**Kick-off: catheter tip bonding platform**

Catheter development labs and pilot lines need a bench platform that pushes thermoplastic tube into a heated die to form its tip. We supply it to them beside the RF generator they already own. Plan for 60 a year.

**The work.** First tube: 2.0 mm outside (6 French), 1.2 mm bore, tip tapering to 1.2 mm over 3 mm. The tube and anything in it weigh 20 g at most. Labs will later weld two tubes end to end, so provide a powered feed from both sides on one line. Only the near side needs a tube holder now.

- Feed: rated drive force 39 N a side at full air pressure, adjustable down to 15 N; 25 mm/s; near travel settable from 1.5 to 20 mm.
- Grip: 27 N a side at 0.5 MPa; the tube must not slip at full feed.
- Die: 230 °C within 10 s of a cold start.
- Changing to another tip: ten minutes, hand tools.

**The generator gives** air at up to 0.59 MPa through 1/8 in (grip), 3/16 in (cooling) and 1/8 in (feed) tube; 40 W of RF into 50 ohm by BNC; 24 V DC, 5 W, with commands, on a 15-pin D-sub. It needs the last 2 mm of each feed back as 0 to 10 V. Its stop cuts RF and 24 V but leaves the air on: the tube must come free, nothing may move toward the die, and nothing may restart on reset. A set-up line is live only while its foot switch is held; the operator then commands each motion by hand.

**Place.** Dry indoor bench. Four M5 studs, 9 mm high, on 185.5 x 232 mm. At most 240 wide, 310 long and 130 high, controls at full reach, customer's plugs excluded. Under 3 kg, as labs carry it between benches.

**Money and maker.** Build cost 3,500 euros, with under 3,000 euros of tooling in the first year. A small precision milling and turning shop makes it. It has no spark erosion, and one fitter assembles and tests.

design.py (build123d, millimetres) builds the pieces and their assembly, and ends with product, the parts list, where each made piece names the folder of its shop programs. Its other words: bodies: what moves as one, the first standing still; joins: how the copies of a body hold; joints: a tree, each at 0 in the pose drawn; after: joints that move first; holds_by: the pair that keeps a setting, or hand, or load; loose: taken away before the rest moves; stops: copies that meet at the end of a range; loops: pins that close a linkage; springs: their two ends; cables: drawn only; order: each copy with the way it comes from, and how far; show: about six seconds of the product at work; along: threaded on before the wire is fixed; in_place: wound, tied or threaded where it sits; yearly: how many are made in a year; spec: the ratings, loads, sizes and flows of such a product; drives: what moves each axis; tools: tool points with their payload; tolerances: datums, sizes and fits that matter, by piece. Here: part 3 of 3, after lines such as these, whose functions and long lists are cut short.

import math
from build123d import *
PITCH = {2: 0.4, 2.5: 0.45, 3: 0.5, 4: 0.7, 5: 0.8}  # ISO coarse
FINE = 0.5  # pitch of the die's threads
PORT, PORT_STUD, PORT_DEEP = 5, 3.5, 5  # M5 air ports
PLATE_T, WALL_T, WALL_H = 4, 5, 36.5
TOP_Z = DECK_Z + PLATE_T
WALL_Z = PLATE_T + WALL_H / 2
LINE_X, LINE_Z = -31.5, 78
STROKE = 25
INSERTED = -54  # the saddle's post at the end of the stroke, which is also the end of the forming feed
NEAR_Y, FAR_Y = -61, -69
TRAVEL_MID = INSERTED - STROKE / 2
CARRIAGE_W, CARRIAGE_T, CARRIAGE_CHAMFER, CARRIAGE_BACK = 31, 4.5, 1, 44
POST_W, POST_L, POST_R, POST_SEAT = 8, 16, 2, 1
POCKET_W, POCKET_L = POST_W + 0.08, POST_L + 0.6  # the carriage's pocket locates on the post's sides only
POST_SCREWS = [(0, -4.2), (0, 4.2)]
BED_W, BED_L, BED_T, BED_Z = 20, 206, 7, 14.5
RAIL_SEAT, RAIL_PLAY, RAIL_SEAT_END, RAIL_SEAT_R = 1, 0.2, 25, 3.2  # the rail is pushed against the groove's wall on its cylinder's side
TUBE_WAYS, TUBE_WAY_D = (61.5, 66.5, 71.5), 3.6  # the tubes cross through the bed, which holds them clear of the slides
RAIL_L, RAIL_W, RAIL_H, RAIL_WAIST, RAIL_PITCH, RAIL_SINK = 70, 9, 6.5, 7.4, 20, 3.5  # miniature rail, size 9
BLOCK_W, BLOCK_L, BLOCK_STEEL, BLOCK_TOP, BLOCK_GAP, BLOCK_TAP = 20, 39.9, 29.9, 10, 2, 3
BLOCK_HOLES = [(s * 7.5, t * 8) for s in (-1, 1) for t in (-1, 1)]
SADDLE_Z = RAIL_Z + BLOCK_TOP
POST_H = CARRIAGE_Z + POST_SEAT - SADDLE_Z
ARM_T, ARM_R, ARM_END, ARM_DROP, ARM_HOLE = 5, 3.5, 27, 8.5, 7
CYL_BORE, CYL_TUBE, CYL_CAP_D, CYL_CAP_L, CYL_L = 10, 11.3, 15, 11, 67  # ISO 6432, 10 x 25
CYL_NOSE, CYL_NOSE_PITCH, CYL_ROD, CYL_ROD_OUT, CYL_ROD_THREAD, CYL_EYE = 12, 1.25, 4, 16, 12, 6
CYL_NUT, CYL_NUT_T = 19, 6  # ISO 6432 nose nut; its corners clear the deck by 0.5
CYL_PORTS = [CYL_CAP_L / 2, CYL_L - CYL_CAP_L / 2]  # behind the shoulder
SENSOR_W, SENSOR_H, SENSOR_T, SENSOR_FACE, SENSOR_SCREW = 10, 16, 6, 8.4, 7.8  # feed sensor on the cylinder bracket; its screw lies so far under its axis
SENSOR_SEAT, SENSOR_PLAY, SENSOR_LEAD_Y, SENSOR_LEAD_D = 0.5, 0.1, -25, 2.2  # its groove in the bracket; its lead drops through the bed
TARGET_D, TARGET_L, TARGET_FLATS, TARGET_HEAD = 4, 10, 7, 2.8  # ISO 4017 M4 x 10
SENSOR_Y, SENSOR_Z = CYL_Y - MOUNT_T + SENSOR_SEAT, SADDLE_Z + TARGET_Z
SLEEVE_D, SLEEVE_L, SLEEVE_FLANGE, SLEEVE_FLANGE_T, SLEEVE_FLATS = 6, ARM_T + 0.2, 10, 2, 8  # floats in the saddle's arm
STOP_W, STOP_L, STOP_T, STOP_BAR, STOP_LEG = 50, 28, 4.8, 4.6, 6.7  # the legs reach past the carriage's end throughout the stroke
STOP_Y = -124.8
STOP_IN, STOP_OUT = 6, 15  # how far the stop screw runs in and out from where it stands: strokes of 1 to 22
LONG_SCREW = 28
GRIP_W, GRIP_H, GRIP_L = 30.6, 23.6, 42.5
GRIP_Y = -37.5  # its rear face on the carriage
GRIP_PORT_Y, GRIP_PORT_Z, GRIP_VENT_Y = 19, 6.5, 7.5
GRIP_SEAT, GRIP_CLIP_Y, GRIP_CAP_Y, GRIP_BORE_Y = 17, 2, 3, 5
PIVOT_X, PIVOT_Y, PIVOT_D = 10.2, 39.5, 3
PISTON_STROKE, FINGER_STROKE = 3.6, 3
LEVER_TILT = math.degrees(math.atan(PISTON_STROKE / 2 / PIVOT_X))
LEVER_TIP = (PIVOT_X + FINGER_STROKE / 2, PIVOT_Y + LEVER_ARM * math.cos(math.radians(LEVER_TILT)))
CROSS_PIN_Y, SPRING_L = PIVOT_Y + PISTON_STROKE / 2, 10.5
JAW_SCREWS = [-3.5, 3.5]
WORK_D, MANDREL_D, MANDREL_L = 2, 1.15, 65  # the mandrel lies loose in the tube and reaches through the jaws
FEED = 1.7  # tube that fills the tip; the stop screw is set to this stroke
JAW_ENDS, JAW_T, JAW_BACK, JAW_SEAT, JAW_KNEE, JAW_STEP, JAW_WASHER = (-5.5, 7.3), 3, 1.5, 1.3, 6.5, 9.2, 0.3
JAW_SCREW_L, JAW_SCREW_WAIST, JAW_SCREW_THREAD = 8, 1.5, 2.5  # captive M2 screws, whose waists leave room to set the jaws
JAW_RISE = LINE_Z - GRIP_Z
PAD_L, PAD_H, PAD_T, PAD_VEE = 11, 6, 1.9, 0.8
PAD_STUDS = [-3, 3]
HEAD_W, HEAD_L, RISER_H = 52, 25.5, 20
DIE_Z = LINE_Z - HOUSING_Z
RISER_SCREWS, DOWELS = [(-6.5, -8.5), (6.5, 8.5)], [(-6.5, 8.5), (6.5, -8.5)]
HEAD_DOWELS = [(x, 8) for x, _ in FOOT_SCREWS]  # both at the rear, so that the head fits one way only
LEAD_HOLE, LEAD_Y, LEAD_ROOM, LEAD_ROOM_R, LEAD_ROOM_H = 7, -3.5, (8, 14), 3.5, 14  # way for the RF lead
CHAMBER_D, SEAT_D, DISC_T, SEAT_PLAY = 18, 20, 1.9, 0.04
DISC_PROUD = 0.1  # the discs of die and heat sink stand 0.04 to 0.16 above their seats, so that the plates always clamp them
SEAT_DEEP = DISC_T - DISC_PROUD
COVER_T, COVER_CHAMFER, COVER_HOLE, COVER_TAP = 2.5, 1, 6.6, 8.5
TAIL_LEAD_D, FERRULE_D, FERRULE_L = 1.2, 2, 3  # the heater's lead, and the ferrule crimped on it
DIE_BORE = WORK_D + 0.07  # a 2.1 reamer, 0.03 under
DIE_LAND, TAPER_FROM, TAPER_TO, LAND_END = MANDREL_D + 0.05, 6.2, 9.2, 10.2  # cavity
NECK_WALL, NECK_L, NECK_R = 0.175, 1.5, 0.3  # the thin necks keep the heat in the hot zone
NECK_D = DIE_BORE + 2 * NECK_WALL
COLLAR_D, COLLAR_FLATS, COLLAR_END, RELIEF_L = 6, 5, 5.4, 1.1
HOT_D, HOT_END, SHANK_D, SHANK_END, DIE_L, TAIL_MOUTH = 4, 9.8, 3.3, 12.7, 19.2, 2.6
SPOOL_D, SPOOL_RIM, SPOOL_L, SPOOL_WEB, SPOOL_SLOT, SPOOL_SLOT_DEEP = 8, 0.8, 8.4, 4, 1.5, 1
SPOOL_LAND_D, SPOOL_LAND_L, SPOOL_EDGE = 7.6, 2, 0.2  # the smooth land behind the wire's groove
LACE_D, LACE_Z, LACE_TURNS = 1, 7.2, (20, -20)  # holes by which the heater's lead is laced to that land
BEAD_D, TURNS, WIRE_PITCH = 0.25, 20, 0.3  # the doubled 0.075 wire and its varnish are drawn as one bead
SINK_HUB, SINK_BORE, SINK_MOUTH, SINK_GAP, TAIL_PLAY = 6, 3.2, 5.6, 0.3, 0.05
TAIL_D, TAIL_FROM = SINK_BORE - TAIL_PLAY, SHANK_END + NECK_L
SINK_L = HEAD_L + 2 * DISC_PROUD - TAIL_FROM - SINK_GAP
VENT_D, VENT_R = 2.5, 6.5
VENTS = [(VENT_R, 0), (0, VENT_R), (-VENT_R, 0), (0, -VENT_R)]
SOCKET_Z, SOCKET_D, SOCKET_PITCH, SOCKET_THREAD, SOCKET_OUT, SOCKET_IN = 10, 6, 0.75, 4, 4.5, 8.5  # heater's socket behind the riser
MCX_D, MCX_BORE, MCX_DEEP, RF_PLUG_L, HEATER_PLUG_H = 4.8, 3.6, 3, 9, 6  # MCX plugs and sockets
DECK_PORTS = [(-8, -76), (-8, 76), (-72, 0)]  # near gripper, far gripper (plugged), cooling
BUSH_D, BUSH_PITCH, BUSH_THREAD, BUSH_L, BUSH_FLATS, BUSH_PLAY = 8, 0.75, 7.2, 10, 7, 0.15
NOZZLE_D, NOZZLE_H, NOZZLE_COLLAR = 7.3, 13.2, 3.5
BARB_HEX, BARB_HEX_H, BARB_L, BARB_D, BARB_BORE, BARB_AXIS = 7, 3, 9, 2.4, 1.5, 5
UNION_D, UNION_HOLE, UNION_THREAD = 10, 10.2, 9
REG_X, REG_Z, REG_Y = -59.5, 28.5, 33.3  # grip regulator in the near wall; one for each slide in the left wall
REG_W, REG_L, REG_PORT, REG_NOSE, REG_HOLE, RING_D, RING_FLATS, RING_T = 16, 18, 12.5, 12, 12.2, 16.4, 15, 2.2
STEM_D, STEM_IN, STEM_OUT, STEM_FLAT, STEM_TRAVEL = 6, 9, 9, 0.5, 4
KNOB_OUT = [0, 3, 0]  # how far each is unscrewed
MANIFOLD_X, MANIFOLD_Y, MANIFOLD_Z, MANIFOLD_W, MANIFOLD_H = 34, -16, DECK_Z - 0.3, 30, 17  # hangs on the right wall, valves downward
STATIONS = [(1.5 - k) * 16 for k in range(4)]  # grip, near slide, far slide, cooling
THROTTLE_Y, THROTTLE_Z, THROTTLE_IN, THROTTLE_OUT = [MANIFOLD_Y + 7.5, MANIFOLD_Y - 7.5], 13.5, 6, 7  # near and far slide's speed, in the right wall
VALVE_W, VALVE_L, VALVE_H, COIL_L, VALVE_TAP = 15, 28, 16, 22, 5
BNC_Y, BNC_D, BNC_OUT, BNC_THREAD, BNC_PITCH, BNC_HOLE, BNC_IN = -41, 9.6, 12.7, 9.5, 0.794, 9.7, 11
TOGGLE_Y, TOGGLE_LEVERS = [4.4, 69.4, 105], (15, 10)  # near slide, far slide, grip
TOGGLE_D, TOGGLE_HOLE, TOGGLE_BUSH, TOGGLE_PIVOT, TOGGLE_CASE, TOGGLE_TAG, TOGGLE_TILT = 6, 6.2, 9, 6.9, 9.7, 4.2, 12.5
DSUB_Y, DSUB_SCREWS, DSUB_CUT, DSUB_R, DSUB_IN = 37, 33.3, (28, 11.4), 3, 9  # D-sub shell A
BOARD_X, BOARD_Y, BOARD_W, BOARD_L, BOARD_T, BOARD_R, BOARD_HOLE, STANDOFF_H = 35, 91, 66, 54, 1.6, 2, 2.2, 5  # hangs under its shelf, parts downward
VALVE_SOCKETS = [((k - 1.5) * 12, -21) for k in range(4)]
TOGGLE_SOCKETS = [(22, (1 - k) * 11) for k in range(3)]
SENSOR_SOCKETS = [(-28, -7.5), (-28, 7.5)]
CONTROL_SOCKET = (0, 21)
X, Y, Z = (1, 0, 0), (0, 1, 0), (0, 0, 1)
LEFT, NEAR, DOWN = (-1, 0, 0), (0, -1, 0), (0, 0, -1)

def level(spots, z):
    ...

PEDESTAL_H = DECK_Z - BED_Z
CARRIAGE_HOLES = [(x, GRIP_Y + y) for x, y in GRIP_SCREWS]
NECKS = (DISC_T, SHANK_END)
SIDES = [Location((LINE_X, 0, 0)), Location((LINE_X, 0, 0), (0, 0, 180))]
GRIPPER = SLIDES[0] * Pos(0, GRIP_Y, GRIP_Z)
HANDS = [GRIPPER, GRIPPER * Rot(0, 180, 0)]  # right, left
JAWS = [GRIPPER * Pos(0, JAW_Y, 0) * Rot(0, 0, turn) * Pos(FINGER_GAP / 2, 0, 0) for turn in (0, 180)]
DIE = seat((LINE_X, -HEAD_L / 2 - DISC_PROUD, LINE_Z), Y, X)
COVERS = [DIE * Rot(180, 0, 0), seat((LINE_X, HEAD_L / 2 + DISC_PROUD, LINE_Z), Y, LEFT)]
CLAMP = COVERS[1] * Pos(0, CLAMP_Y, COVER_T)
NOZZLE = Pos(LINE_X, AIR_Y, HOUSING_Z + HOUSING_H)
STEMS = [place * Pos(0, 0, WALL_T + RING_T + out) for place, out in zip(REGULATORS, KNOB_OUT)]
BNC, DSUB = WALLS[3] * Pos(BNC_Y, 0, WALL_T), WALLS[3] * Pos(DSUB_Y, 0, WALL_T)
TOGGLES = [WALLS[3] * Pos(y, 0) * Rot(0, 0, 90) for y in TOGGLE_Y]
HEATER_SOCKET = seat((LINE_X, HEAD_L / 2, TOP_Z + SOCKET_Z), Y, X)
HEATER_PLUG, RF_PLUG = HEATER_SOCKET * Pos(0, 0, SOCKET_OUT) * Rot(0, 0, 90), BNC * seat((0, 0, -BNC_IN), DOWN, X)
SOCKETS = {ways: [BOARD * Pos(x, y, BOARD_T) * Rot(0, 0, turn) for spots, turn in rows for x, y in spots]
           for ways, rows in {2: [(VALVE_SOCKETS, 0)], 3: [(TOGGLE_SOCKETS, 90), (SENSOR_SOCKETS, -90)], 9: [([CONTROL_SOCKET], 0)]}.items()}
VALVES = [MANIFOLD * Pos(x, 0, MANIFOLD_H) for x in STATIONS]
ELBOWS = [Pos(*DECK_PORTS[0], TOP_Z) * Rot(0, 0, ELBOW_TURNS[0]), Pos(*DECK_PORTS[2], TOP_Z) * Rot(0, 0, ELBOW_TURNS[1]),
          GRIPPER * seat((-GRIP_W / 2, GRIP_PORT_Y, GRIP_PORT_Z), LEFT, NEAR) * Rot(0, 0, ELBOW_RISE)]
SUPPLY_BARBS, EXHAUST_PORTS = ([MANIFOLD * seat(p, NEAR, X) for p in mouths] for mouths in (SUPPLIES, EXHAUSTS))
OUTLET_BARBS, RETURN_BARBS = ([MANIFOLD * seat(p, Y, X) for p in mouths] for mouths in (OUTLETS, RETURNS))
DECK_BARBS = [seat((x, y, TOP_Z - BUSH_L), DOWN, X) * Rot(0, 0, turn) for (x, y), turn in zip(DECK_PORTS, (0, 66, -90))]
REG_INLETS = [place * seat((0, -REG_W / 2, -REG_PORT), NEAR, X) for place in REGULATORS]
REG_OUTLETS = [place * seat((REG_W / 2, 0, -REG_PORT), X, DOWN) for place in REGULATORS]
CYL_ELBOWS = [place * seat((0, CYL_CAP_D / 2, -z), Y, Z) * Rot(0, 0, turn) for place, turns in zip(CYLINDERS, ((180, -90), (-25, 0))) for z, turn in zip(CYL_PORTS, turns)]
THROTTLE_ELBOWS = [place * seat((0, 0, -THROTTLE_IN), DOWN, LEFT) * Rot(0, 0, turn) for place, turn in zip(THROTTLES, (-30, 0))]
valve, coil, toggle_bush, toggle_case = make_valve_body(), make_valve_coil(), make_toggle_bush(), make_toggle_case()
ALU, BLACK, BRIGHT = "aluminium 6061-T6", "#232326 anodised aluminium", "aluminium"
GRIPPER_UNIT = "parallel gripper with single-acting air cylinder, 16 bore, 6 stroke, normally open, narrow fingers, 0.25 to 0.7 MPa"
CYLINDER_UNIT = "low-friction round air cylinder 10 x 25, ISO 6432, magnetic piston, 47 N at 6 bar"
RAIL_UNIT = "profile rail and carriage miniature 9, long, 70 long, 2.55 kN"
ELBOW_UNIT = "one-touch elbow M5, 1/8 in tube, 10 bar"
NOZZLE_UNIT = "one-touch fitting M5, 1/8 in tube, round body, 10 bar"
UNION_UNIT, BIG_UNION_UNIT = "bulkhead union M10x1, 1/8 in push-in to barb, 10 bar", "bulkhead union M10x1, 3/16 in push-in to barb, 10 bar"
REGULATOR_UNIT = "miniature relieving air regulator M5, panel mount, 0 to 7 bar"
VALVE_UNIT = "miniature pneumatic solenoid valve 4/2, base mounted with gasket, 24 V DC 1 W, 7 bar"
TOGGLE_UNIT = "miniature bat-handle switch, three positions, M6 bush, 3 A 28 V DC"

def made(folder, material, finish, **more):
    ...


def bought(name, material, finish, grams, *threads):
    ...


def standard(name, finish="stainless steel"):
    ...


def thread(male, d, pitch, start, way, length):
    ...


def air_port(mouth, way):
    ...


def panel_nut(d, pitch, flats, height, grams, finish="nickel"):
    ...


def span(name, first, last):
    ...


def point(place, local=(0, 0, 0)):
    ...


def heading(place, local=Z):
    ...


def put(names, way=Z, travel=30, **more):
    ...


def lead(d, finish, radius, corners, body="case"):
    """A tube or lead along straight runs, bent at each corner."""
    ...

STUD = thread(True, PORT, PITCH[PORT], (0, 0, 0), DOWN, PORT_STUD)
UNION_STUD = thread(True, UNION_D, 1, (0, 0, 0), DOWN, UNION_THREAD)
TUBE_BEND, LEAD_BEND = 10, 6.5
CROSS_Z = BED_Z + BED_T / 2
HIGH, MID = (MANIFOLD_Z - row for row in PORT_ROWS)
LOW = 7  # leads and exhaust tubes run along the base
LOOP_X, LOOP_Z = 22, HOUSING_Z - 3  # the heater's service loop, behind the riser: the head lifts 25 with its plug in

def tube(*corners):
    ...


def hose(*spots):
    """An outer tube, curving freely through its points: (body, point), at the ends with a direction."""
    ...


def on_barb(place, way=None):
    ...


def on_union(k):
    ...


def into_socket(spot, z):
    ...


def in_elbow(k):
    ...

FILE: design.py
def heater_tail(steps=8):
    """The winding's own PTFE coaxial lead: laced to the spool, a slack turn round the heat sink's hub, out by its notch, under the clamp, and in a service loop to the plug."""
    start, end, notch, sweep = COLLAR_END + LACE_Z, HEAD_L + 2 * DISC_PROUD - DISC_T, VENT_R - 0.5, math.radians(LACE_TURNS[0] + 270)

    def coil(t):
        turn, r = math.radians(LACE_TURNS[0]) - sweep * math.sin(t * math.pi / 2), (SPOOL_LAND_D + TAIL_LEAD_D) / 2
        r += (notch - r) * math.sin(t * math.pi / 2) ** 3
        return Vector(*(DIE * Pos(r * math.cos(turn), r * math.sin(turn), end - (end - start) * math.cos(t * math.pi / 2))).position)

    turn = [["case", [round(v, 2) for v in coil(k / steps)], [round(v, 3) for v in (coil(k / steps + 0.001) - coil(k / steps)).normalized()]] for k in range(steps)]
    y, plug = point(CLAMP, (0, 0, FERRULE_D / 2))[1], point(HEATER_PLUG, (0, -HEATER_PLUG_H, MCX_D / 2))
    loop = lead(TAIL_LEAD_D, "white plastic", 3 * TAIL_LEAD_D, [coil(1), (LINE_X, y, LINE_Z - notch), (LINE_X, y, LOOP_Z), (LINE_X + LOOP_X, y, LOOP_Z), (LINE_X + LOOP_X, *plug[1:]), plug])
    return {**loop, "through": turn + loop["through"]}


def winding_end(turn, off):
    """One of the winding's two ends, sleeved in PTFE and brazed to the lead's core or to its screen."""
    lacing = DIE * Rot(0, 0, LACE_TURNS[0]) * Pos(0, 0, COLLAR_END)
    return lead(WIRE_PITCH, "white plastic", 0, [point(lacing * Rot(0, 0, turn), (SPOOL_D / 2 + BEAD_D, 0, (TURNS + 0.5) * WIRE_PITCH)),
                                                 point(lacing, ((SPOOL_LAND_D + TAIL_LEAD_D) / 2, 0, LACE_Z + off))])


def from_sensor(k, z):
    x, y, _ = point(SIDES[k], (0, SENSOR_LEAD_Y, 0))
    return (x, y, SENSOR_Z + SENSOR_FACE / 2 - SENSOR_H), (x, y, z)


OUTER_TUBES = [
    hose(("case", in_elbow(0), heading(ELBOWS[0], X)), ("case", (-5.3, -99.5, 54.7), (-0.2, -0.98, 0)), ("near carriage", (-31, -110.4, 71.5), (-0.8, 0.05, 0.6)),
         ("near carriage", (-39, -109, 77.5)), ("near carriage", (-48, -104.5, 82.5)), ("near carriage", (-54.5, -97, 82.5)), ("near carriage", in_elbow(2), heading(ELBOWS[2], LEFT))),
    hose(("case", in_elbow(1), heading(ELBOWS[1], X)), ("case", (-71, -22.5, 58)), ("case", (-69.5, -27, 67)), ("case", (-67, -28, 79.5)), ("case", (-63, -26, 93)),
         ("case", (-58.5, -22, 103)), ("case", (-52.5, -17, 110.5)), ("case", (-46, -12.5, 114.5)), ("case", (-36, -7.5, 114.7)),
         ("case", point(NOZZLE, (0, 0, NOZZLE_H + 2)), DOWN)),
]
INNER_TUBES = [
    tube(on_union(0), (30, -110, WALL_Z), (0, -107.5, 15.5), on_barb(REG_INLETS[0], 1)),  # grip supply
    tube(on_barb(REG_OUTLETS[0]), (14, -107.5, REG_Z), (14, -85, REG_Z), (14, -60, HIGH), on_barb(SUPPLY_BARBS[0])),
    tube(on_barb(OUTLET_BARBS[0], 1), (-5, 4, MID), (-5, 4, MID - 2 * TUBE_BEND), (*DECK_PORTS[0], MID - 2 * TUBE_BEND), on_barb(DECK_BARBS[0])),
    tube(point(OUTLET_BARBS[0], (0, 0, BARB_AXIS + BARB_L)), (14, 26.6, MID), (1, 55.8, 29.5), on_barb(DECK_BARBS[1], 1)),
    tube(on_union(1), (62, -88, WALL_Z), (62, -74, WALL_Z + 6), (62, -58, HIGH), on_barb(SUPPLY_BARBS[3])),  # cooling supply
    tube(on_barb(OUTLET_BARBS[3]), (62, 44, MID), (-10, TUBE_WAYS[2], CROSS_Z), (-72, TUBE_WAYS[2], CROSS_Z), (-72, 47, 34), (-72, 24, 34), (-72, 15, 29.5), on_barb(DECK_BARBS[2], 1)),
    tube(on_union(2), (64, -66, WALL_Z), (45, -TUBE_WAYS[2], CROSS_Z), (-46, -TUBE_WAYS[2], CROSS_Z), (-70, -TUBE_WAYS[2], 9.25), on_barb(REG_INLETS[1], 1)),  # insertion supply
    tube(on_barb(REG_INLETS[1], -1), on_barb(REG_INLETS[2], 1)),
    tube(on_barb(REG_OUTLETS[1]), (-70, -TUBE_WAYS[1], WALL_Z), (-50, -TUBE_WAYS[1], CROSS_Z), (2, -TUBE_WAYS[1], CROSS_Z), (30, -TUBE_WAYS[1], HIGH), on_barb(SUPPLY_BARBS[1])),
    tube(on_barb(REG_OUTLETS[2]), (-70, 8, WALL_Z), (-59.5, -20, 15), (-59.5, -TUBE_WAYS[0], CROSS_Z), (46, -TUBE_WAYS[0], CROSS_Z), (46, -48, HIGH), on_barb(SUPPLY_BARBS[2])),
    tube(on_barb(OUTLET_BARBS[1]), (30, 28, MID), (-11.5, 28, 14), (-11.5, 8, 16.5), on_barb(CYL_ELBOWS[0], 1)),  # near slide in
    tube(on_barb(RETURN_BARBS[0]), (22, 45.5, HIGH), (8, 45.5, 16.5), on_barb(CYL_ELBOWS[1], 1)),  # and back
    tube(on_barb(OUTLET_BARBS[2]), (46, 44, MID), (-10, TUBE_WAYS[1], CROSS_Z), (-57.5, TUBE_WAYS[1], CROSS_Z), (-57.5, 23.4, 16.5), on_barb(CYL_ELBOWS[2], 1)),  # far slide in
    tube(on_barb(RETURN_BARBS[1]), (38, 41, HIGH), (-10, TUBE_WAYS[0], CROSS_Z), (-52, TUBE_WAYS[0], CROSS_Z), (-51.5, 35, 9), (-51.5, -15, 9), (-51.5, -30, 16.5),
         on_barb(CYL_ELBOWS[3], 1)),  # and back
    tube(on_barb(EXHAUST_PORTS[1]), (22, -54, MID), (45, -54, LOW), (71.5, -54, LOW), (71.5, -19.8, LOW), on_barb(THROTTLE_ELBOWS[0], 1)),  # exhausts
    tube(on_barb(EXHAUST_PORTS[2]), (38, -50, MID), (55, -50, THROTTLE_Z), (71.5, -50, THROTTLE_Z), on_barb(THROTTLE_ELBOWS[1], 1)),
]
LEADS = [  # each lead is one sheath round all the cores of its plug
    lead(2.5, "#b9814f plastic", 7.75, [point(RF_PLUG, (0, 0, RF_PLUG_L)), (15, BNC_Y, WALL_Z), (-19, -22, LOW), (LINE_X, LEAD_Y, LOW),
                                       (LINE_X, LEAD_Y, TOP_Z + SOCKET_Z), point(HEATER_SOCKET, (0, 0, -SOCKET_IN))]),  # RG-316
    heater_tail(), winding_end(35, 0), winding_end(15, -0.45),
    lead(3.5, "grey plastic", 10.5, [point(DSUB, (0, 0, -DSUB_IN)), (65, DSUB_Y, WALL_Z), (50, 52, 9.3), *into_socket(CONTROL_SOCKET, 9.3)]),
    *[lead(2, "red plastic", LEAD_BEND, [point(place, (0, VALVE_L / 2 + COIL_L, 12)), point(place, (0, VALVE_L / 2 + COIL_L + 4, 12)), (MANIFOLD_X - x, 38, 5.5),
                                         (BOARD_X + spot[0], 60, 5.5), *into_socket(spot, 5.5)]) for place, x, spot in zip(VALVES, STATIONS, VALVE_SOCKETS)],
    lead(2, "blue plastic", LEAD_BEND, [(70, TOGGLE_Y[0], 17.2), (70, TOGGLE_Y[0], 10), (70, 45, 10), (57, 62, 10), *into_socket(TOGGLE_SOCKETS[0], 10)]),
    *[lead(2, "blue plastic", LEAD_BEND, [(70, y, 17.2), (70, y, 10), *into_socket(spot, 10)]) for y, spot in zip(TOGGLE_Y[1:], TOGGLE_SOCKETS[1:])],
    lead(SENSOR_LEAD_D, "grey plastic", 3 * SENSOR_LEAD_D, [*from_sensor(0, LOW), (-44, -12, LOW), (-44, 40, LOW), (-16, 85, LOW), *into_socket(SENSOR_SOCKETS[0], LOW)]),
    lead(SENSOR_LEAD_D, "grey plastic", 3 * SENSOR_LEAD_D, [*from_sensor(1, LOW), (-16, 60, LOW), *into_socket(SENSOR_SOCKETS[1], LOW)]),
]


def slide_copies(k):
    return [f"{name}-{k}" for name in ("Rail block", "Saddle", "Carriage plate", "Cylinder rod", "Coupling sleeve", "Coupling washer", "Coupling nut", "Target bolt", "Target nut")] + \
        span("Saddle screw", 4 * k - 3, 4 * k) + span("Carriage screw", 2 * k - 1, 2 * k)


def elbow(k):
    return [f"Elbow {part}-{k}" for part in ("stud", "body", "collar")]


def slide_steps(k, out):
    back = [-v for v in out]
    return [put(f"Cylinder bracket-{k}"), put(span("Bracket screw", 2 * k - 1, 2 * k), DOWN),
            {"group": f"cylinder {k}", "steps": [put([f"Cylinder-{k}", f"Cylinder rod-{k}"]), put(span("Barb elbow", 2 * k - 1, 2 * k), DOWN)]},
            put(f"@cylinder {k}", back, 70), put(f"Cylinder nut-{k}", out, 60), put(f"Feed sensor-{k}"), put(f"Sensor screw-{k}", out),
            put(f"Rail-{k}"), put(span("Rail screw", 4 * k - 3, 4 * k)), put(f"Rail block-{k}", out, 70), put(f"Coupling sleeve-{k}", out, 20),
            {"group": f"saddle {k}", "steps": [put(f"Target bolt-{k}"), put(f"Target nut-{k}", out), put(f"Saddle-{k}", out)]},
            put(f"@saddle {k}", out, 60), put(span("Saddle screw", 4 * k - 3, 4 * k)), put(f"Coupling washer-{k}", out, 20), put(f"Coupling nut-{k}", out, 20)]


def regulator_steps(k, out, fittings):
    inward = [-v for v in out]
    return [{"group": f"regulator {k}", "steps": [put([f"Regulator-{k}", f"Regulator stem-{k}"]), put(fittings[0], DOWN), put(fittings[1], heading(REG_OUTLETS[k - 1]))]},
            put(f"@regulator {k}", inward), put(f"Regulator ring nut-{k}", out), put(f"Knob-{k}", out), put(f"Knob screw-{k}", DOWN)]


GRIPPER_FIXED = ["Gripper body-1", "Gripper guide-1", "Gripper cap-1", "Gripper circlip-1", "Gripper spring-1", *span("Gripper pivot", 1, 2)]
TOGGLE_LEVER_COPIES = [*span("Long toggle lever", 1, 2), "Short toggle lever-1"]
KNOB_NAMES, TOGGLE_NAMES = ("grip knob", "near force knob", "far force knob"), ("near toggle", "far toggle", "grip toggle")
HAND_NAMES = ("right", "left")
PH_NAMES = {2: "Two-way", 3: "Three-way", 9: "Nine-way"}
BOARD_SOCKETS, BOARD_PLUGS = ([f"{name} {part}-{k + 1}" for ways, name in PH_NAMES.items() for k in range(len(SOCKETS[ways]))] for part in ("socket", "plug"))
STOP_TURNS = [360 * mm / PITCH[2.5] for mm in (-STOP_IN, STOP_OUT)]
AIR_MPA, IN = 0.59, INSERTED - NEAR_Y
PULL = round(math.pi / 4 * (CYL_BORE ** 2 - CYL_ROD ** 2) * AIR_MPA)  # N: the cylinders pull the slides toward the die
PISTON_FORCE = 70  # N at 0.5 MPa, less the spring

product = {
    "name": "Catheter tip bonding platform",
    "yearly": 60,
    "pieces": {
        "Base plate": made("base_plate", ALU, BLACK),
        "Near wall": made("near_wall", ALU, BLACK),
        "Far wall": made("far_wall", ALU, BLACK),
        "Left wall": made("left_wall", ALU, BLACK),
        "Right wall": made("right_wall", ALU, BLACK),
        "Deck": made("deck", ALU, BLACK),
        "Deck port": made("deck_port", ALU, BLACK, threads=[thread(True, BUSH_D, BUSH_PITCH, (0, 0, -BUSH_L), Z, BUSH_THREAD),
                                                            thread(False, PORT, PITCH[PORT], (0, 0, 0), DOWN, BUSH_L)]),
        "Knob": made("knob", ALU, BLACK),
        "Slide bed": made("slide_bed", ALU, BRIGHT),
        "Cylinder bracket": made("cylinder_bracket", ALU, BRIGHT),
        "Saddle": made("saddle", ALU, BRIGHT),
        "Coupling sleeve": made("coupling_sleeve", "brass C360", "brass", threads=[thread(False, CYL_ROD, PITCH[CYL_ROD], (0, 0, SLEEVE_L), DOWN, SLEEVE_L + SLEEVE_FLANGE_T)]),
        "Carriage plate": made("carriage_plate", ALU, BLACK),
        "Stop bracket": made("stop_bracket", ALU, BRIGHT, threads=[thread(False, 2.5, PITCH[2.5], (0, 0, STOP_T / 2), Y, STOP_BAR)]),
        "Stop guard": made("stop_guard", ALU, BLACK),
        "Jaw": made("jaw", ALU, BLACK),
        "Jaw pad": made("jaw_pad", "silicone", "black rubber"),
        "Riser": made("riser", ALU, BLACK, threads=[thread(False, SOCKET_D, SOCKET_PITCH, (0, HEAD_L / 2, SOCKET_Z), NEAR, (HEAD_L - LEAD_ROOM[1]) / 2)]),
        "Die housing": made("die_housing", ALU, BRIGHT),
        "Front plate": made("front_plate", ALU, BRIGHT),
        "Rear plate": made("rear_plate", ALU, BRIGHT),
        "Lead clamp": made("lead_clamp", ALU, BRIGHT),
        "Die": made("die", "stainless steel 420", "blackened steel", threads=[thread(True, HOT_D, FINE, (0, 0, HOT_END), DOWN, HOT_END - COLLAR_END - RELIEF_L)]),
        "Heater spool": made("heater_spool", ALU, "#55534c anodised aluminium", threads=[thread(False, HOT_D, FINE, (0, 0, 0), Z, SPOOL_WEB)]),
        "Heat sink": made("heat_sink", ALU, BRIGHT),
        "Board shelf": made("board_shelf", ALU, BRIGHT),
        "Manifold": made("manifold", ALU, BRIGHT),
        "Valve board": made("valve_board", "FR4", "green plastic"),
        "Gripper body": bought(GRIPPER_UNIT, "aluminium", "#d6d7d2 anodised aluminium", 48, air_port((-GRIP_W / 2, GRIP_PORT_Y, GRIP_PORT_Z), X)),
        "Gripper guide": bought(GRIPPER_UNIT, "stainless steel", "stainless steel", 27),
        "Gripper cap": bought(GRIPPER_UNIT, "aluminium", "#77766a anodised aluminium", 1.5),
        "Gripper circlip": bought(GRIPPER_UNIT, "spring steel", "blackened steel", 0.5),
        "Gripper piston": bought(GRIPPER_UNIT, "aluminium", "aluminium", 6),
        "Gripper spring": bought(GRIPPER_UNIT, "spring steel", "steel", 1),
        "Gripper pivot": bought(GRIPPER_UNIT, "steel", "steel", 1.3),
        "Gripper lever": bought(GRIPPER_UNIT, "stainless steel", "steel", 2),
        "Gripper finger": bought(GRIPPER_UNIT, "stainless steel", "stainless steel", 12),
        "Rail": bought(RAIL_UNIT, "bearing steel", "ground steel", 27),
        "Rail block": bought(RAIL_UNIT, "bearing steel", "ground steel", 26, *[thread(False, 3, PITCH[3], p, DOWN, BLOCK_TAP) for p in level(BLOCK_HOLES, BLOCK_TOP)]),
        "Cylinder": bought(CYLINDER_UNIT, "stainless steel 304 and aluminium", "aluminium", 34.2, thread(True, CYL_NOSE, CYL_NOSE_PITCH, (0, 0, 0), Z, CYL_NOSE),
                           *[air_port((0, CYL_CAP_D / 2, -z), NEAR) for z in CYL_PORTS]),
        "Cylinder rod": bought(CYLINDER_UNIT, "stainless steel", "chrome", 10.5, thread(True, CYL_ROD, PITCH[CYL_ROD], (0, 0, CYL_ROD_OUT), Z, CYL_ROD_THREAD)),
        "Feed sensor": bought(f"flat inductive distance sensor {SENSOR_H} x {SENSOR_W} x {SENSOR_T}, flush, 0 to 3 mm as 0 to 10 V, repeats to 0.01, 24 V 15 mA, three-core lead",
                              "brass and pbt", "nickel", 3),
        "Cylinder nut": bought("cylinder mounting nut M12x1.25, hexagon 19 x 6", "steel", "zinc steel", 9, thread(False, CYL_NOSE, CYL_NOSE_PITCH, (0, 0, 0), Z, CYL_NUT_T)),
        "Heater winding": bought("heater winding, 1 m of hard-drawn 0.075 nickel-iron wire in polyimide enamel, wound doubled and baked in polyimide varnish, 50 ohm, 40 W, "
                                 "senses its own temperature", "nickel-iron wire", "#b5651d paint", 0.06),
        "Lead ferrule": bought(f"crimp ferrule {FERRULE_D} x {FERRULE_L} for {TAIL_LEAD_D} coaxial cable", "brass", "nickel", 0.05),
        "Mandrel": bought(f"ground mandrel wire {MANDREL_D} x {MANDREL_L}, stainless, ends rounded", "stainless steel 304", "stainless steel", 0.53),
        "Heater socket": bought("MCX coaxial bulkhead socket 50 ohm, M6x0.75, crimp for RG-316", "brass", "gold", 1.8, thread(True, SOCKET_D, SOCKET_PITCH, (0, 0, 0), DOWN, SOCKET_THREAD)),
        "Heater plug": bought("MCX coaxial snap-on plug 50 ohm, right angle, crimp for 1.2 cable", "brass", "gold", 1.1),
        "RF plug": bought("MCX coaxial snap-on plug 50 ohm, straight, crimp for RG-316", "brass", "gold", 1),
        "Cooling fitting": bought(NOZZLE_UNIT, "brass", "nickel", 3.5, STUD),
        "Cooling fitting collar": bought(NOZZLE_UNIT, "pom", "#f07828 plastic", 0.1),
        "Elbow stud": bought(ELBOW_UNIT, "brass", "nickel", 2, STUD),
        "Elbow body": bought(ELBOW_UNIT, "pbt", "#e4e4df plastic", 1),
        "Elbow collar": bought(ELBOW_UNIT, "pom", "#f07828 plastic", 0.1),
        "Port plug": bought("slotted hexagon port plug M5 with gasket", "brass", "nickel", 1.6, STUD),
        "Regulator": bought(REGULATOR_UNIT, "aluminium", "aluminium", 18, thread(True, REG_NOSE, 1, (0, 0, 0), Z, WALL_T + RING_T),
                            thread(False, STEM_D, FINE, (0, 0, WALL_T + RING_T), DOWN, STEM_IN),
                            air_port((0, -REG_W / 2, -REG_PORT), Y), air_port((REG_W / 2, 0, -REG_PORT), LEFT)),
        "Regulator stem": bought(REGULATOR_UNIT, "stainless steel", "stainless steel", 4, thread(True, STEM_D, FINE, (0, 0, 0), DOWN, STEM_IN)),
        "Regulator ring nut": bought("thin panel nut M12x1, hexagon 15 with turned corners, 2.2 thick, black", "aluminium", BLACK, 0.5, thread(False, REG_NOSE, 1, (0, 0, 0), Z, RING_T)),
        "Union": bought(UNION_UNIT, "brass", "brass", 14, UNION_STUD),
        "Union collar": bought(UNION_UNIT, "pom", "#e63a36 plastic", 0.3),
        "Cooling union": bought(BIG_UNION_UNIT, "brass", "brass", 16, UNION_STUD),
        "Cooling union collar": bought(BIG_UNION_UNIT, "pom", "#e63a36 plastic", 0.4),
        "Union nut": panel_nut(UNION_D, 1, 14, 3, 2.3, "brass"),
        **{name: panel_nut(BUSH_D, BUSH_PITCH, 10, 2, 0.7) for name in ("Deck port nut", "Throttle nut")},
        "Valve": bought(VALVE_UNIT, "aluminium", "aluminium", 16),
        "Valve coil": bought(VALVE_UNIT, "pa6 over copper", "black plastic", 14),
        "Silencer": bought("sintered silencer M5, hexagon 8", "brass", "bronze", 2.4, STUD),
        "Exhaust throttle": bought("panel-mount exhaust throttle with sintered silencer, M5 port, M8x0.75 neck", "brass", "nickel", 6.5,
                                   thread(True, BUSH_D, BUSH_PITCH, (0, 0, 0), Z, WALL_T + 2.5), air_port((0, 0, -THROTTLE_IN), Z)),
        "Barb": bought("barb fitting M5 with gasket, hexagon 7, 1/8 in tube, straight", "brass", "nickel", 1.5, STUD),
        "Barb elbow": bought("barb elbow M5 with gasket, hexagon 7, 1/8 in tube, adjustable", "brass", "nickel", 3, STUD),
        "Barb tee": bought("barb branch tee M5 with gasket, hexagon 7, 1/8 in tube, adjustable", "brass", "nickel", 3.1, STUD),
        "Barb run tee": bought("barb run tee M5 with gasket, hexagon 7, 1/8 in tube, adjustable", "brass", "nickel", 3, STUD),
        "RF socket": bought("BNC bulkhead socket 50 ohm, 3/8-32, with an MCX socket behind", "brass", "nickel", 9, thread(True, BNC_THREAD, BNC_PITCH, (0, 0, 0), DOWN, BNC_IN - 2)),
        "RF socket nut": bought("panel nut 3/8-32, hexagon 12.7", "brass", "nickel", 1.4, thread(False, BNC_THREAD, BNC_PITCH, (0, 0, 0), Z, 2.4)),
        "Control connector": bought("D-sub 15-pin male connector, solder cups, 24 V DC supply and signals, 5 A", "steel", "tinned", 9),
        "Jack screw": bought("D-sub jack screw M3, hexagon 4.8 x 5 + 6", "brass", "nickel", 0.9, thread(True, 3, PITCH[3], (0, 0, 0), DOWN, 6)),
        "Toggle bush": bought(TOGGLE_UNIT, "brass", "nickel plated", 1.7, thread(True, TOGGLE_D, 0.75, (0, 0, 0.5), Z, TOGGLE_BUSH - 0.5)),
        "Toggle case": bought(TOGGLE_UNIT, "thermoset plastic", "black plastic", 1.4),
        "Long toggle lever": bought(TOGGLE_UNIT, "brass", "chrome", 1.1),
        "Short toggle lever": bought(TOGGLE_UNIT, "brass", "chrome", 0.9),
        "Toggle nut": panel_nut(TOGGLE_D, 0.75, 8, 2, 0.45),
        "Standoff": bought("male-female hexagon standoff M2 x 5 + 3, 4 across flats, brass", "brass", "brass", 0.55,
                           thread(True, 2, PITCH[2], (0, 0, 0), DOWN, 3), thread(False, 2, PITCH[2], (0, 0, STANDOFF_H), DOWN, 3.5)),
        **{f"{name} socket": bought(f"JST B{ways}B-PH-K socket, 2 A", "pa6", "white plastic", 0.06 * ways) for ways, name in PH_NAMES.items()},
        **{f"{name} plug": bought(f"JST PHR-{ways} plug with crimp contacts, 2 A", "pa6", "white plastic", 0.07 * ways) for ways, name in PH_NAMES.items()},
        **{name: standard("ISO4762 M2x6") for name in ("Corner screw", "Base screw", "Deck screw", "Shelf screw", "Clamp screw", "Guard screw")},
        **{name: standard("ISO4762 M3x8") for name in ("Rail screw", "Bracket screw")},
        **{name: standard("ISO10642 M3x10", "blackened steel") for name in ("Carriage screw", "Plate screw", "Manifold screw", "Sensor screw")},
        "Gripper screw": standard(f"ISO4762 M2.5x{LONG_SCREW}"),
        "Stop screw": bought(f"fully threaded socket head screw M2.5x{LONG_SCREW}, A2", "stainless steel 304", "stainless steel", 1.3,
                             thread(True, 2.5, PITCH[2.5], (0, 0, -1), DOWN, LONG_SCREW - 1)),
        "Saddle screw": standard("ISO4762 M3x6"),
        "Riser screw": standard("ISO4762 M3x25"),
        "Housing screw": standard("ISO4762 M5x16"),
        "Stop bracket screw": standard("ISO4762 M2.5x8"),
        "Jaw screw": bought(f"captive socket head screw M2x{JAW_SCREW_L}, waist {JAW_SCREW_WAIST}, steel 10.9", "steel", "blackened steel", 0.3,
                            thread(True, 2, PITCH[2], (0, 0, -JAW_SCREW_L), Z, JAW_SCREW_THREAD)),
        "Target bolt": standard(f"ISO4017 M{TARGET_D}x{TARGET_L}", "zinc steel"),
        "Valve screw": standard("ISO4762 M2x20"),
        "Jaw washer": standard("ISO7089 M2", "blackened steel"),
        "Board screw": standard("ISO4762 M2x4"),
        "Knob screw": standard("ISO4026 M3x4", "blackened steel"),
        "Stop nut": standard("ISO4032 M2.5"),
        **{name: standard("ISO4035 M4") for name in ("Coupling nut", "Target nut")},
        "Coupling washer": standard("ISO7089 M4"),
        "Dowel": standard("ISO2338 3x16"),
        "Head dowel": standard("ISO2338 3x10"),
    },
    "bodies": {
        "case": ["Base plate-1"],
        "near carriage": slide_copies(1) + GRIPPER_FIXED + span("Gripper screw", 1, 2) + elbow(3) + ["Stop guard-1", *span("Guard screw", 1, 2)],
        "far carriage": slide_copies(2),
        "piston": ["Gripper piston-1"],
        **{f"{hand} lever": [f"Gripper lever-{k}"] for k, hand in enumerate(HAND_NAMES, 1)},
        **{f"{hand} finger": [f"Gripper finger-{k}", f"Jaw-{k}", f"Jaw pad-{k}", *span("Jaw screw", 2 * k - 1, 2 * k), *span("Jaw washer", 2 * k - 1, 2 * k)]
           for k, hand in enumerate(HAND_NAMES, 1)},
        "stop screw": ["Stop screw-1"],
        "mandrel": ["Mandrel-1"],
        **{name: [f"Regulator stem-{k}", f"Knob-{k}", f"Knob screw-{k}"] for k, name in enumerate(KNOB_NAMES, 1)},
        **{name: [copy] for name, copy in zip(TOGGLE_NAMES, TOGGLE_LEVER_COPIES)},
    },
    "joins": [
        *[[f"Dowel-{k}", "Slide bed-1", "press"] for k in (1, 2)],
        *[[f"Jaw pad-{k}", f"Jaw-{k}", "snap"] for k in (1, 2)],
        *[[f"Head dowel-{k}", "Riser-1", "press"] for k in (1, 2)],
        ["Heater winding-1", "Heater spool-1", "tie"],  # then baked in polyimide varnish, which also seals the spool's thread
        *[[f"{name} plug-1", f"{name} socket-1", "press"] for name in ("Heater", "RF")],
        *[[socket, "Valve board-1", "solder"] for socket in BOARD_SOCKETS],
        *[[plug, socket, "press"] for plug, socket in zip(BOARD_PLUGS, BOARD_SOCKETS)],  # a friction lock
        *[[f"Valve coil-{k}", f"Valve-{k}", "crimp"] for k in (1, 2, 3, 4)],
        *[[f"Elbow {part}-{k}", f"Elbow body-{k}", "press"] for k in (1, 2, 3) for part in ("stud", "collar")],
        *[[f"{name} collar-{k}", f"{name}-{k}", "press"] for name, k in (("Union", 1), ("Union", 2), ("Cooling union", 1), ("Cooling fitting", 1))],
    ],
    "joints": [
        {"name": "near slide", "type": "slide", "on": "case", "moves": "near carriage", "at": [LINE_X, NEAR_Y, SADDLE_Z], "axis": Y,
         "range": [-STOP_OUT, IN], "after": {"stop screw": STOP_TURNS[1]}},
        {"name": "stop screw", "type": "screw", "on": "case", "moves": "stop screw", "at": [LINE_X, STOP_Y, TOP_Z + STOP_T / 2], "axis": NEAR, "pitch": PITCH[2.5],
         "range": STOP_TURNS, "after": {"near slide": STOP_IN}, "holds_by": ["Stop nut-1", "Stop screw-1"]},  # the nut is slackened first
        {"name": "far slide", "type": "slide", "on": "case", "moves": "far carriage", "at": [LINE_X, -FAR_Y, SADDLE_Z], "axis": NEAR,
         "range": [INSERTED - STROKE - FAR_Y, INSERTED - FAR_Y]},
        {"name": "mandrel", "type": "slide", "on": "case", "moves": "mandrel", "at": point(DIE, (0, 0, LAND_END)), "axis": NEAR, "range": [0, MANDREL_L], "loose": True},
        {"name": "grip", "type": "slide", "on": "near carriage", "moves": "piston", "at": point(GRIPPER, (0, GRIP_PORT_Y, 0)), "axis": NEAR, "range": [0, PISTON_STROKE]},
        *[{"name": f"{hand} lever", "type": "hinge", "on": "near carriage", "moves": f"{hand} lever", "at": point(place, (PIVOT_X, PIVOT_Y, 0)), "axis": heading(place),
           "range": [0, 2 * LEVER_TILT]} for hand, place in zip(HAND_NAMES, HANDS)],
        *[{"name": f"{hand} finger", "type": "slide", "on": "near carriage", "moves": f"{hand} finger", "at": point(place, (*LEVER_TIP, 0)), "axis": heading(place, LEFT),
           "range": [0, FINGER_STROKE]} for hand, place in zip(HAND_NAMES, HANDS)],
        *[{"name": name, "type": "screw", "on": "case", "moves": name, "at": point(place), "axis": heading(place), "pitch": FINE,
           "range": [-360 * out / FINE, 360 * (STEM_TRAVEL - out) / FINE], "holds_by": [f"Regulator-{k}", f"Regulator stem-{k}"]}
          for k, (name, place, out) in enumerate(zip(KNOB_NAMES, STEMS, KNOB_OUT), 1)],
        *[{"name": name, "type": "hinge", "on": "case", "moves": name, "at": point(place, (0, 0, TOGGLE_PIVOT)), "axis": NEAR,
           "range": [-TOGGLE_TILT, TOGGLE_TILT], "holds_by": [f"Toggle bush-{k}", copy]}
          for k, (name, place, copy) in enumerate(zip(TOGGLE_NAMES, TOGGLES, TOGGLE_LEVER_COPIES), 1)],
    ],
    "loops": [
        *[{"between": [f"{hand} lever", "piston"], "type": "slot", "at": point(place, (0, CROSS_PIN_Y, 0)), "axis": Z,
           "along": heading(place * Rot(0, 0, -LEVER_TILT), X)} for hand, place in zip(HAND_NAMES, HANDS)],
        *[{"between": [f"{hand} finger", f"{hand} lever"], "type": "slot", "at": point(place, (*LEVER_TIP, 0)), "axis": Z, "along": Y} for hand, place in zip(HAND_NAMES, HANDS)],
    ],
    "stops": [
        {"joint": "near slide", "at": -STOP_OUT, "between": ["Carriage plate-1", "Stop screw-1"]},
        {"joint": "near slide", "at": IN, "between": ["Cylinder rod-1", "Cylinder-1"]},
        *[{"joint": "far slide", "at": INSERTED - back - FAR_Y, "between": ["Cylinder rod-2", "Cylinder-2"]} for back in (STROKE, 0)],
        {"joint": "grip", "at": 0, "between": ["Gripper piston-1", "Gripper body-1"]},
        {"joint": "grip", "at": PISTON_STROKE, "between": ["Gripper piston-1", "Gripper cap-1"]},
    ],
    "springs": [{"copy": "Gripper spring-1", "from": ["near carriage", point(GRIPPER, (0, GRIP_BORE_Y, 0))], "to": ["piston", point(GRIPPER, (0, GRIP_BORE_Y + SPRING_L, 0))]}],
    "drives": [
        {"joint": "near slide", "by": ["Cylinder-1", "Cylinder rod-1"], "rated": PULL, "peak": PULL, "speed": 25},
        {"joint": "far slide", "by": ["Cylinder-2", "Cylinder rod-2"], "rated": PULL, "peak": PULL, "speed": 25},
        {"joint": "grip", "by": ["Gripper body-1", "Gripper piston-1"], "rated": PISTON_FORCE, "peak": 85, "speed": 22},
    ],
    "tools": [{"on": "Jaw pad-1", "at": point(JAWS[0], (PAD_VEE - JAW_SEAT - PAD_T, 0, JAW_RISE)), "payload_kg": 0.02}],

    # Supplies, all from the generator, whose stop circuit cuts RF and 24 V (slides draw back from the die, gripper opens, cooling shuts):
    #   air, 0.59 MPa: union 1 > grip regulator > valve 1 > both gripper ports; cooling union > valve 4 > die housing;
    #     union 2 > both force regulators > valves 2 and 3 > near and far cylinder; their exhausts > the throttles in the right wall
    #   24 V DC, 0.21 A: control connector > J1 > fuse and diode on the valve board; Q1 to Q4 switch the 42 mA coils through J2 to J5
    #   toggles (manual, off, automatic): J6 near slide, J7 far slide, J8 grip
    #   feed sensors, 24 V 15 mA: J9 near slide, J10 far slide; their 0 to 10 V go back through J1.7 and J1.8, so the generator sees start, progress and end of the feed
    #   set-up line, J1.9: feeds the toggles' manual side only while the generator's foot switch is held, so nothing starts when the stop is reset
    #     the winding is its own thermometer: open, or with turns shunted, it reads wrong when cold, and the generator gives no RF
    "cables": OUTER_TUBES + INNER_TUBES + LEADS,
    "order": [
        put("Deck-1"), put(span("Deck port", 1, 3)), put(span("Deck port nut", 1, 3), DOWN), put("Barb-12", DOWN), put(span("Barb elbow", 7, 8), DOWN),
        {"group": "slides", "steps": [put("Slide bed-1"), put(span("Dowel", 1, 2)), *slide_steps(1, NEAR), *slide_steps(2, Y)]},
        put("@slides", DOWN, 40),
        {"group": "riser", "steps": [put("Riser-1"), put(span("Head dowel", 1, 2)), put("Heater socket-1", Y)]},
        put("@riser"), put(span("Riser screw", 1, 2)), put(span("Carriage plate", 1, 2)), put(span("Carriage screw", 1, 4)),
        {"group": "walls", "steps": [
            {"group": "left", "steps": [put("Left wall-1"), *regulator_steps(2, LEFT, ("Barb tee-1", "Barb-14")), *regulator_steps(3, LEFT, ("Barb elbow-6", "Barb-15"))]},
            put("@left"),
            {"group": "near", "steps": [put("Near wall-1"), *regulator_steps(1, NEAR, ("Barb elbow-5", "Barb-13"))]},
            put("@near", NEAR, 40),
            {"group": "right", "steps": [
                put("Right wall-1"),
                *[step for k, unit in enumerate((["Union-1", "Union collar-1"], ["Cooling union-1", "Cooling union collar-1"], ["Union-2", "Union collar-2"]), 1)
                  for step in (put(unit, X), put(f"Union nut-{k}", LEFT))],
                put("RF socket-1", X), put("RF socket nut-1", LEFT), put("Control connector-1", X), put(span("Jack screw", 1, 2), X),
                *[step for k, copy in enumerate(TOGGLE_LEVER_COPIES, 1) for step in (put([f"Toggle bush-{k}", f"Toggle case-{k}", copy], LEFT), put(f"Toggle nut-{k}", X))],
                *[step for k in (1, 2) for step in (
                    {"group": f"throttle {k}", "steps": [put(f"Exhaust throttle-{k}"), put(f"Barb elbow-{k + 8}", LEFT)]}, put(f"@throttle {k}", LEFT), put(f"Throttle nut-{k}", X))],
                {"group": "valves", "steps": [
                    put("Manifold-1"), put(span("Barb", 1, 6), NEAR), put(span("Silencer", 1, 2), NEAR), put("Barb run tee-1", Y), put(span("Barb", 7, 11), Y),
                    *[put([f"Valve-{k}", f"Valve coil-{k}"], DOWN) for k in range(1, 5)], put(span("Valve screw", 1, 8), DOWN)]},
                put("@valves", LEFT), put(span("Manifold screw", 1, 2), X)]},
            put("@right", X), put(span("Corner screw", 1, 2), NEAR),
            {"group": "far", "steps": [
                put("Far wall-1"),
                {"group": "shelf", "steps": [
                    put("Board shelf-1"), put(span("Standoff", 1, 4), DOWN), {"group": "board", "steps": [put("Valve board-1"), put(BOARD_SOCKETS, DOWN)]},
                    put("@board", DOWN), put(span("Board screw", 1, 4), DOWN)]},
                put("@shelf", NEAR), put(span("Shelf screw", 1, 2), Y)]},
            put("@far", Y, 70), put(span("Corner screw", 3, 4), Y)]},
        put("@walls", DOWN, 50), put(span("Deck screw", 1, 8)),
        # Tubes and plugs are all reached through the open underside; the base carries nothing, and only closes it.
        put("RF plug-1", LEFT, 10), put(BOARD_PLUGS, DOWN), put("Base plate-1", DOWN), put(span("Base screw", 1, 8), DOWN),
        {"group": "die head", "steps": [
            put("Die housing-1"),
            {"group": "die", "steps": [put("Die-1"), put("Heater spool-1", Y), {"put": ["Heater winding-1"], "in_place": "wound"}]},
            put("@die", NEAR), put("Front plate-1", NEAR), put(span("Plate screw", 1, 2), NEAR), put("Heat sink-1", Y), put("Rear plate-1", Y), put(span("Plate screw", 3, 4), Y),
            put("Lead ferrule-1", Y), put("Lead clamp-1", Y), put(span("Clamp screw", 1, 2), Y),  # the plug is crimped on only once the lead is clamped
            put(["Cooling fitting-1", "Cooling fitting collar-1"])]},
        put("@die head"), put(span("Housing screw", 1, 2)), put("Heater plug-1", Y, 10),
        {"group": "stop", "steps": [put("Stop screw-1"), put("Stop nut-1", Y), put("Stop bracket-1", Y)]}, put("@stop"), put(span("Stop bracket screw", 1, 2)),
        put("Stop guard-1"), put(span("Guard screw", 1, 2)),
        {"group": "gripper", "steps": [
            put(GRIPPER_FIXED + ["Gripper piston-1", *span("Gripper lever", 1, 2), *span("Gripper finger", 1, 2)]),
            *[step for k, out, inward in ((1, X, LEFT), (2, LEFT, X)) for step in (
                {"group": f"jaw {k}", "steps": [put(f"Jaw-{k}"), put(f"Jaw pad-{k}", inward)]}, put(f"@jaw {k}"),
                put(span("Jaw washer", 2 * k - 1, 2 * k), out), put(span("Jaw screw", 2 * k - 1, 2 * k), out))],
            put(elbow(3), LEFT)]},
        put("@gripper"), put(span("Gripper screw", 1, 2)),
        put(elbow(1)), put(elbow(2)), put("Port plug-1"), put("Mandrel-1", NEAR, MANDREL_L),
    ],
    "show": [
        {"move": {"near force knob": -360, "stop screw": STOP_TURNS[1], **{name: -TOGGLE_TILT for name in TOGGLE_NAMES}}, "seconds": 0.7},
        {"move": {"near slide": -STOP_OUT, "far slide": INSERTED - STROKE - FAR_Y}, "seconds": 0.7},
        {"move": {"near slide": IN, "far slide": INSERTED - FAR_Y}, "seconds": 1.1},
        {"move": {"stop screw": 360 * (FEED - IN) / PITCH[2.5], "far slide": 0}, "seconds": 0.8},
        {"move": {"near slide": IN - FEED}, "seconds": 0.3},
        {"move": {"grip": PISTON_STROKE}, "seconds": 0.6},
        {"move": {"near slide": IN}, "seconds": 1},
        {"move": {"near slide": IN - FEED}, "seconds": 0.4},
        {"move": {"grip": 0}, "seconds": 0.6},
    ],
    "spec": {
        "grams": 2400,
        "volts": 24, "watts": 45, "hot": {"Heater spool-1": 230},
        "loads": [{"joint": "near slide", "newtons": PULL}],
        "work": [{"drive": "grip", "by": "fluid", "out": "right finger", "travel": FINGER_STROKE, "newtons": 27, "rated": PISTON_FORCE}],
        "flows": [{"of": "air", "bar": 0.5, "in": point(NOZZLE, (0, 0, NOZZLE_H - 1)), "out": point(COVERS[1], (x, y, COVER_T - 0.5)), "bore": 1.5} for x, y in VENTS],
    },
    "tolerances": {
        "Die": {"general": "ISO 2768-fH", "datums": [[8, 0, DISC_T], [(SEAT_D - SEAT_PLAY) / 2, 0, DISC_T / 2]], "features": [
            {"at": [8, 0, 0], "place": 0.02}, {"at": [(SEAT_D - SEAT_PLAY) / 2, 0, DISC_T / 2], "size": "h6"},
            {"at": [DIE_BORE / 2, 0, TAPER_FROM / 2], "size": "H7", "position": 0.02, "ra": 0.1},
            *[{"at": [(DIE_BORE + (DIE_LAND - DIE_BORE) * t) / 2, 0, TAPER_FROM + (TAPER_TO - TAPER_FROM) * t], "size": [0, 0.02], "position": 0.02, "ra": 0.1}
              for t in (0.2, 0.5, 0.8)],  # the taper, at three gauge planes; read off a replica cast of the cavity
            {"at": [DIE_LAND / 2, 0, (TAPER_TO + LAND_END) / 2], "size": [0, 0.025], "ra": 0.1},
            {"at": [DIE_BORE / 2, 0, TAIL_FROM], "size": "H7", "position": 0.02},
            *[{"at": [0, 0, z + NECK_L / 2], "d": NECK_D, "size": "js7", "position": 0.02} for z in NECKS],
            {"at": [TAIL_D / 2, 0, (TAIL_FROM + DIE_L) / 2], "size": "h6", "position": 0.02}]},
        "Heat sink": {"general": "ISO 2768-mK", "datums": [[8.5, 0, SINK_L - DISC_T], [(SEAT_D - SEAT_PLAY) / 2, 0, SINK_L - 1]], "features": [
            {"at": [4.5, 4.5, SINK_L], "place": 0.02}, {"at": [(SEAT_D - SEAT_PLAY) / 2, 0, SINK_L - 1], "size": "h7"},
            {"at": [SINK_BORE / 2, 0, SINK_L / 2], "size": "H7", "position": 0.02}]},
        "Die housing": {"general": "ISO 2768-mK", "datums": [[0, 0, 0], [SEAT_D / 2, 1 - HEAD_L / 2, DIE_Z], [-11, -HEAD_L / 2, DIE_Z + 9]], "features": [
            {"at": [-11, HEAD_L / 2, DIE_Z + 9], "place": 0.02},  # the rear face, from which the rear seat's floor is cut
            *[{"at": [(SEAT_D + CHAMBER_D) / 4, s * (HEAD_L / 2 - SEAT_DEEP), DIE_Z], "place": 0.02} for s in (-1, 1)],
            *[{"at": [SEAT_D / 2, s * (HEAD_L / 2 - 1), DIE_Z], "size": "H7", "position": 0.02} for s in (-1, 1)],
            *[{"at": [x, y, 2], "size": "H7", "position": 0.02} for x, y in HEAD_DOWELS]]},
        "Riser": {"general": "ISO 2768-mK", "datums": [[15, 0, 0], [*DOWELS[0], 5], [*DOWELS[1], 5]], "features": [
            {"at": [12, 0, RISER_H], "place": 0.03}, *[{"at": [x, y, RISER_H - 3], "position": 0.02} for x, y in DOWELS + HEAD_DOWELS]]},
        "Slide bed": {"general": "ISO 2768-mK", "datums": [[0, 12, PEDESTAL_H], *[[x, y, PEDESTAL_H - 3] for x, y in DOWELS]], "features": [
            *[{"at": [3, t * TRAVEL_MID, BED_T], "place": 0.03} for t in (-1, 1)], *[{"at": [x, y, PEDESTAL_H - 3], "position": 0.02} for x, y in DOWELS],
            *[{"at": [t * RAIL_W / 2, t * TRAVEL_MID, BED_T + RAIL_SEAT / 2], "place": 0.02} for t in (-1, 1)]]},
        "Saddle": {"general": "ISO 2768-mK", "datums": [[0, 0, 0], [POST_W / 2, 0, POST_H - 2]], "features": [
            {"at": [0, 0, POST_H], "place": 0.03}, {"at": [-POST_W / 2, 0, POST_H - 2], "place": 0.02}, {"at": [BLOCK_W / 2, 0, -ARM_DROP / 2], "place": 0.03},
            *[{"at": [x, y, POST_H - 3], "position": 0.06} for x, y in POST_SCREWS]]},
        "Carriage plate": {"general": "ISO 2768-mK", "datums": [[0, 0, POST_SEAT], [POCKET_W / 2, 0, POST_SEAT / 2]], "features": [
            {"at": [0, GRIP_Y, CARRIAGE_T], "place": 0.03}, {"at": [-POCKET_W / 2, 0, POST_SEAT / 2], "place": 0.02},
            *[{"at": [x, y, 2 * POST_SEAT], "position": 0.06} for x, y in CARRIAGE_HOLES + POST_SCREWS]]},
        "Jaw": {"general": "ISO 2768-mK", "datums": [[0, 0, 0], *[[-JAW_T / 2, y, 0] for y in JAW_SCREWS]], "features": [
            {"at": [-JAW_SEAT, 0, JAW_RISE], "place": 0.03}, *[{"at": [0, y, JAW_RISE], "position": 0.1} for y in PAD_STUDS]]},
        "Deck": {"general": "ISO 2768-mK", "datums": [[LINE_X, 12, 0]], "features": [{"at": [LINE_X, 12, PLATE_T], "place": 0.1}]},  # plate as rolled, gauged under the riser
    },
}
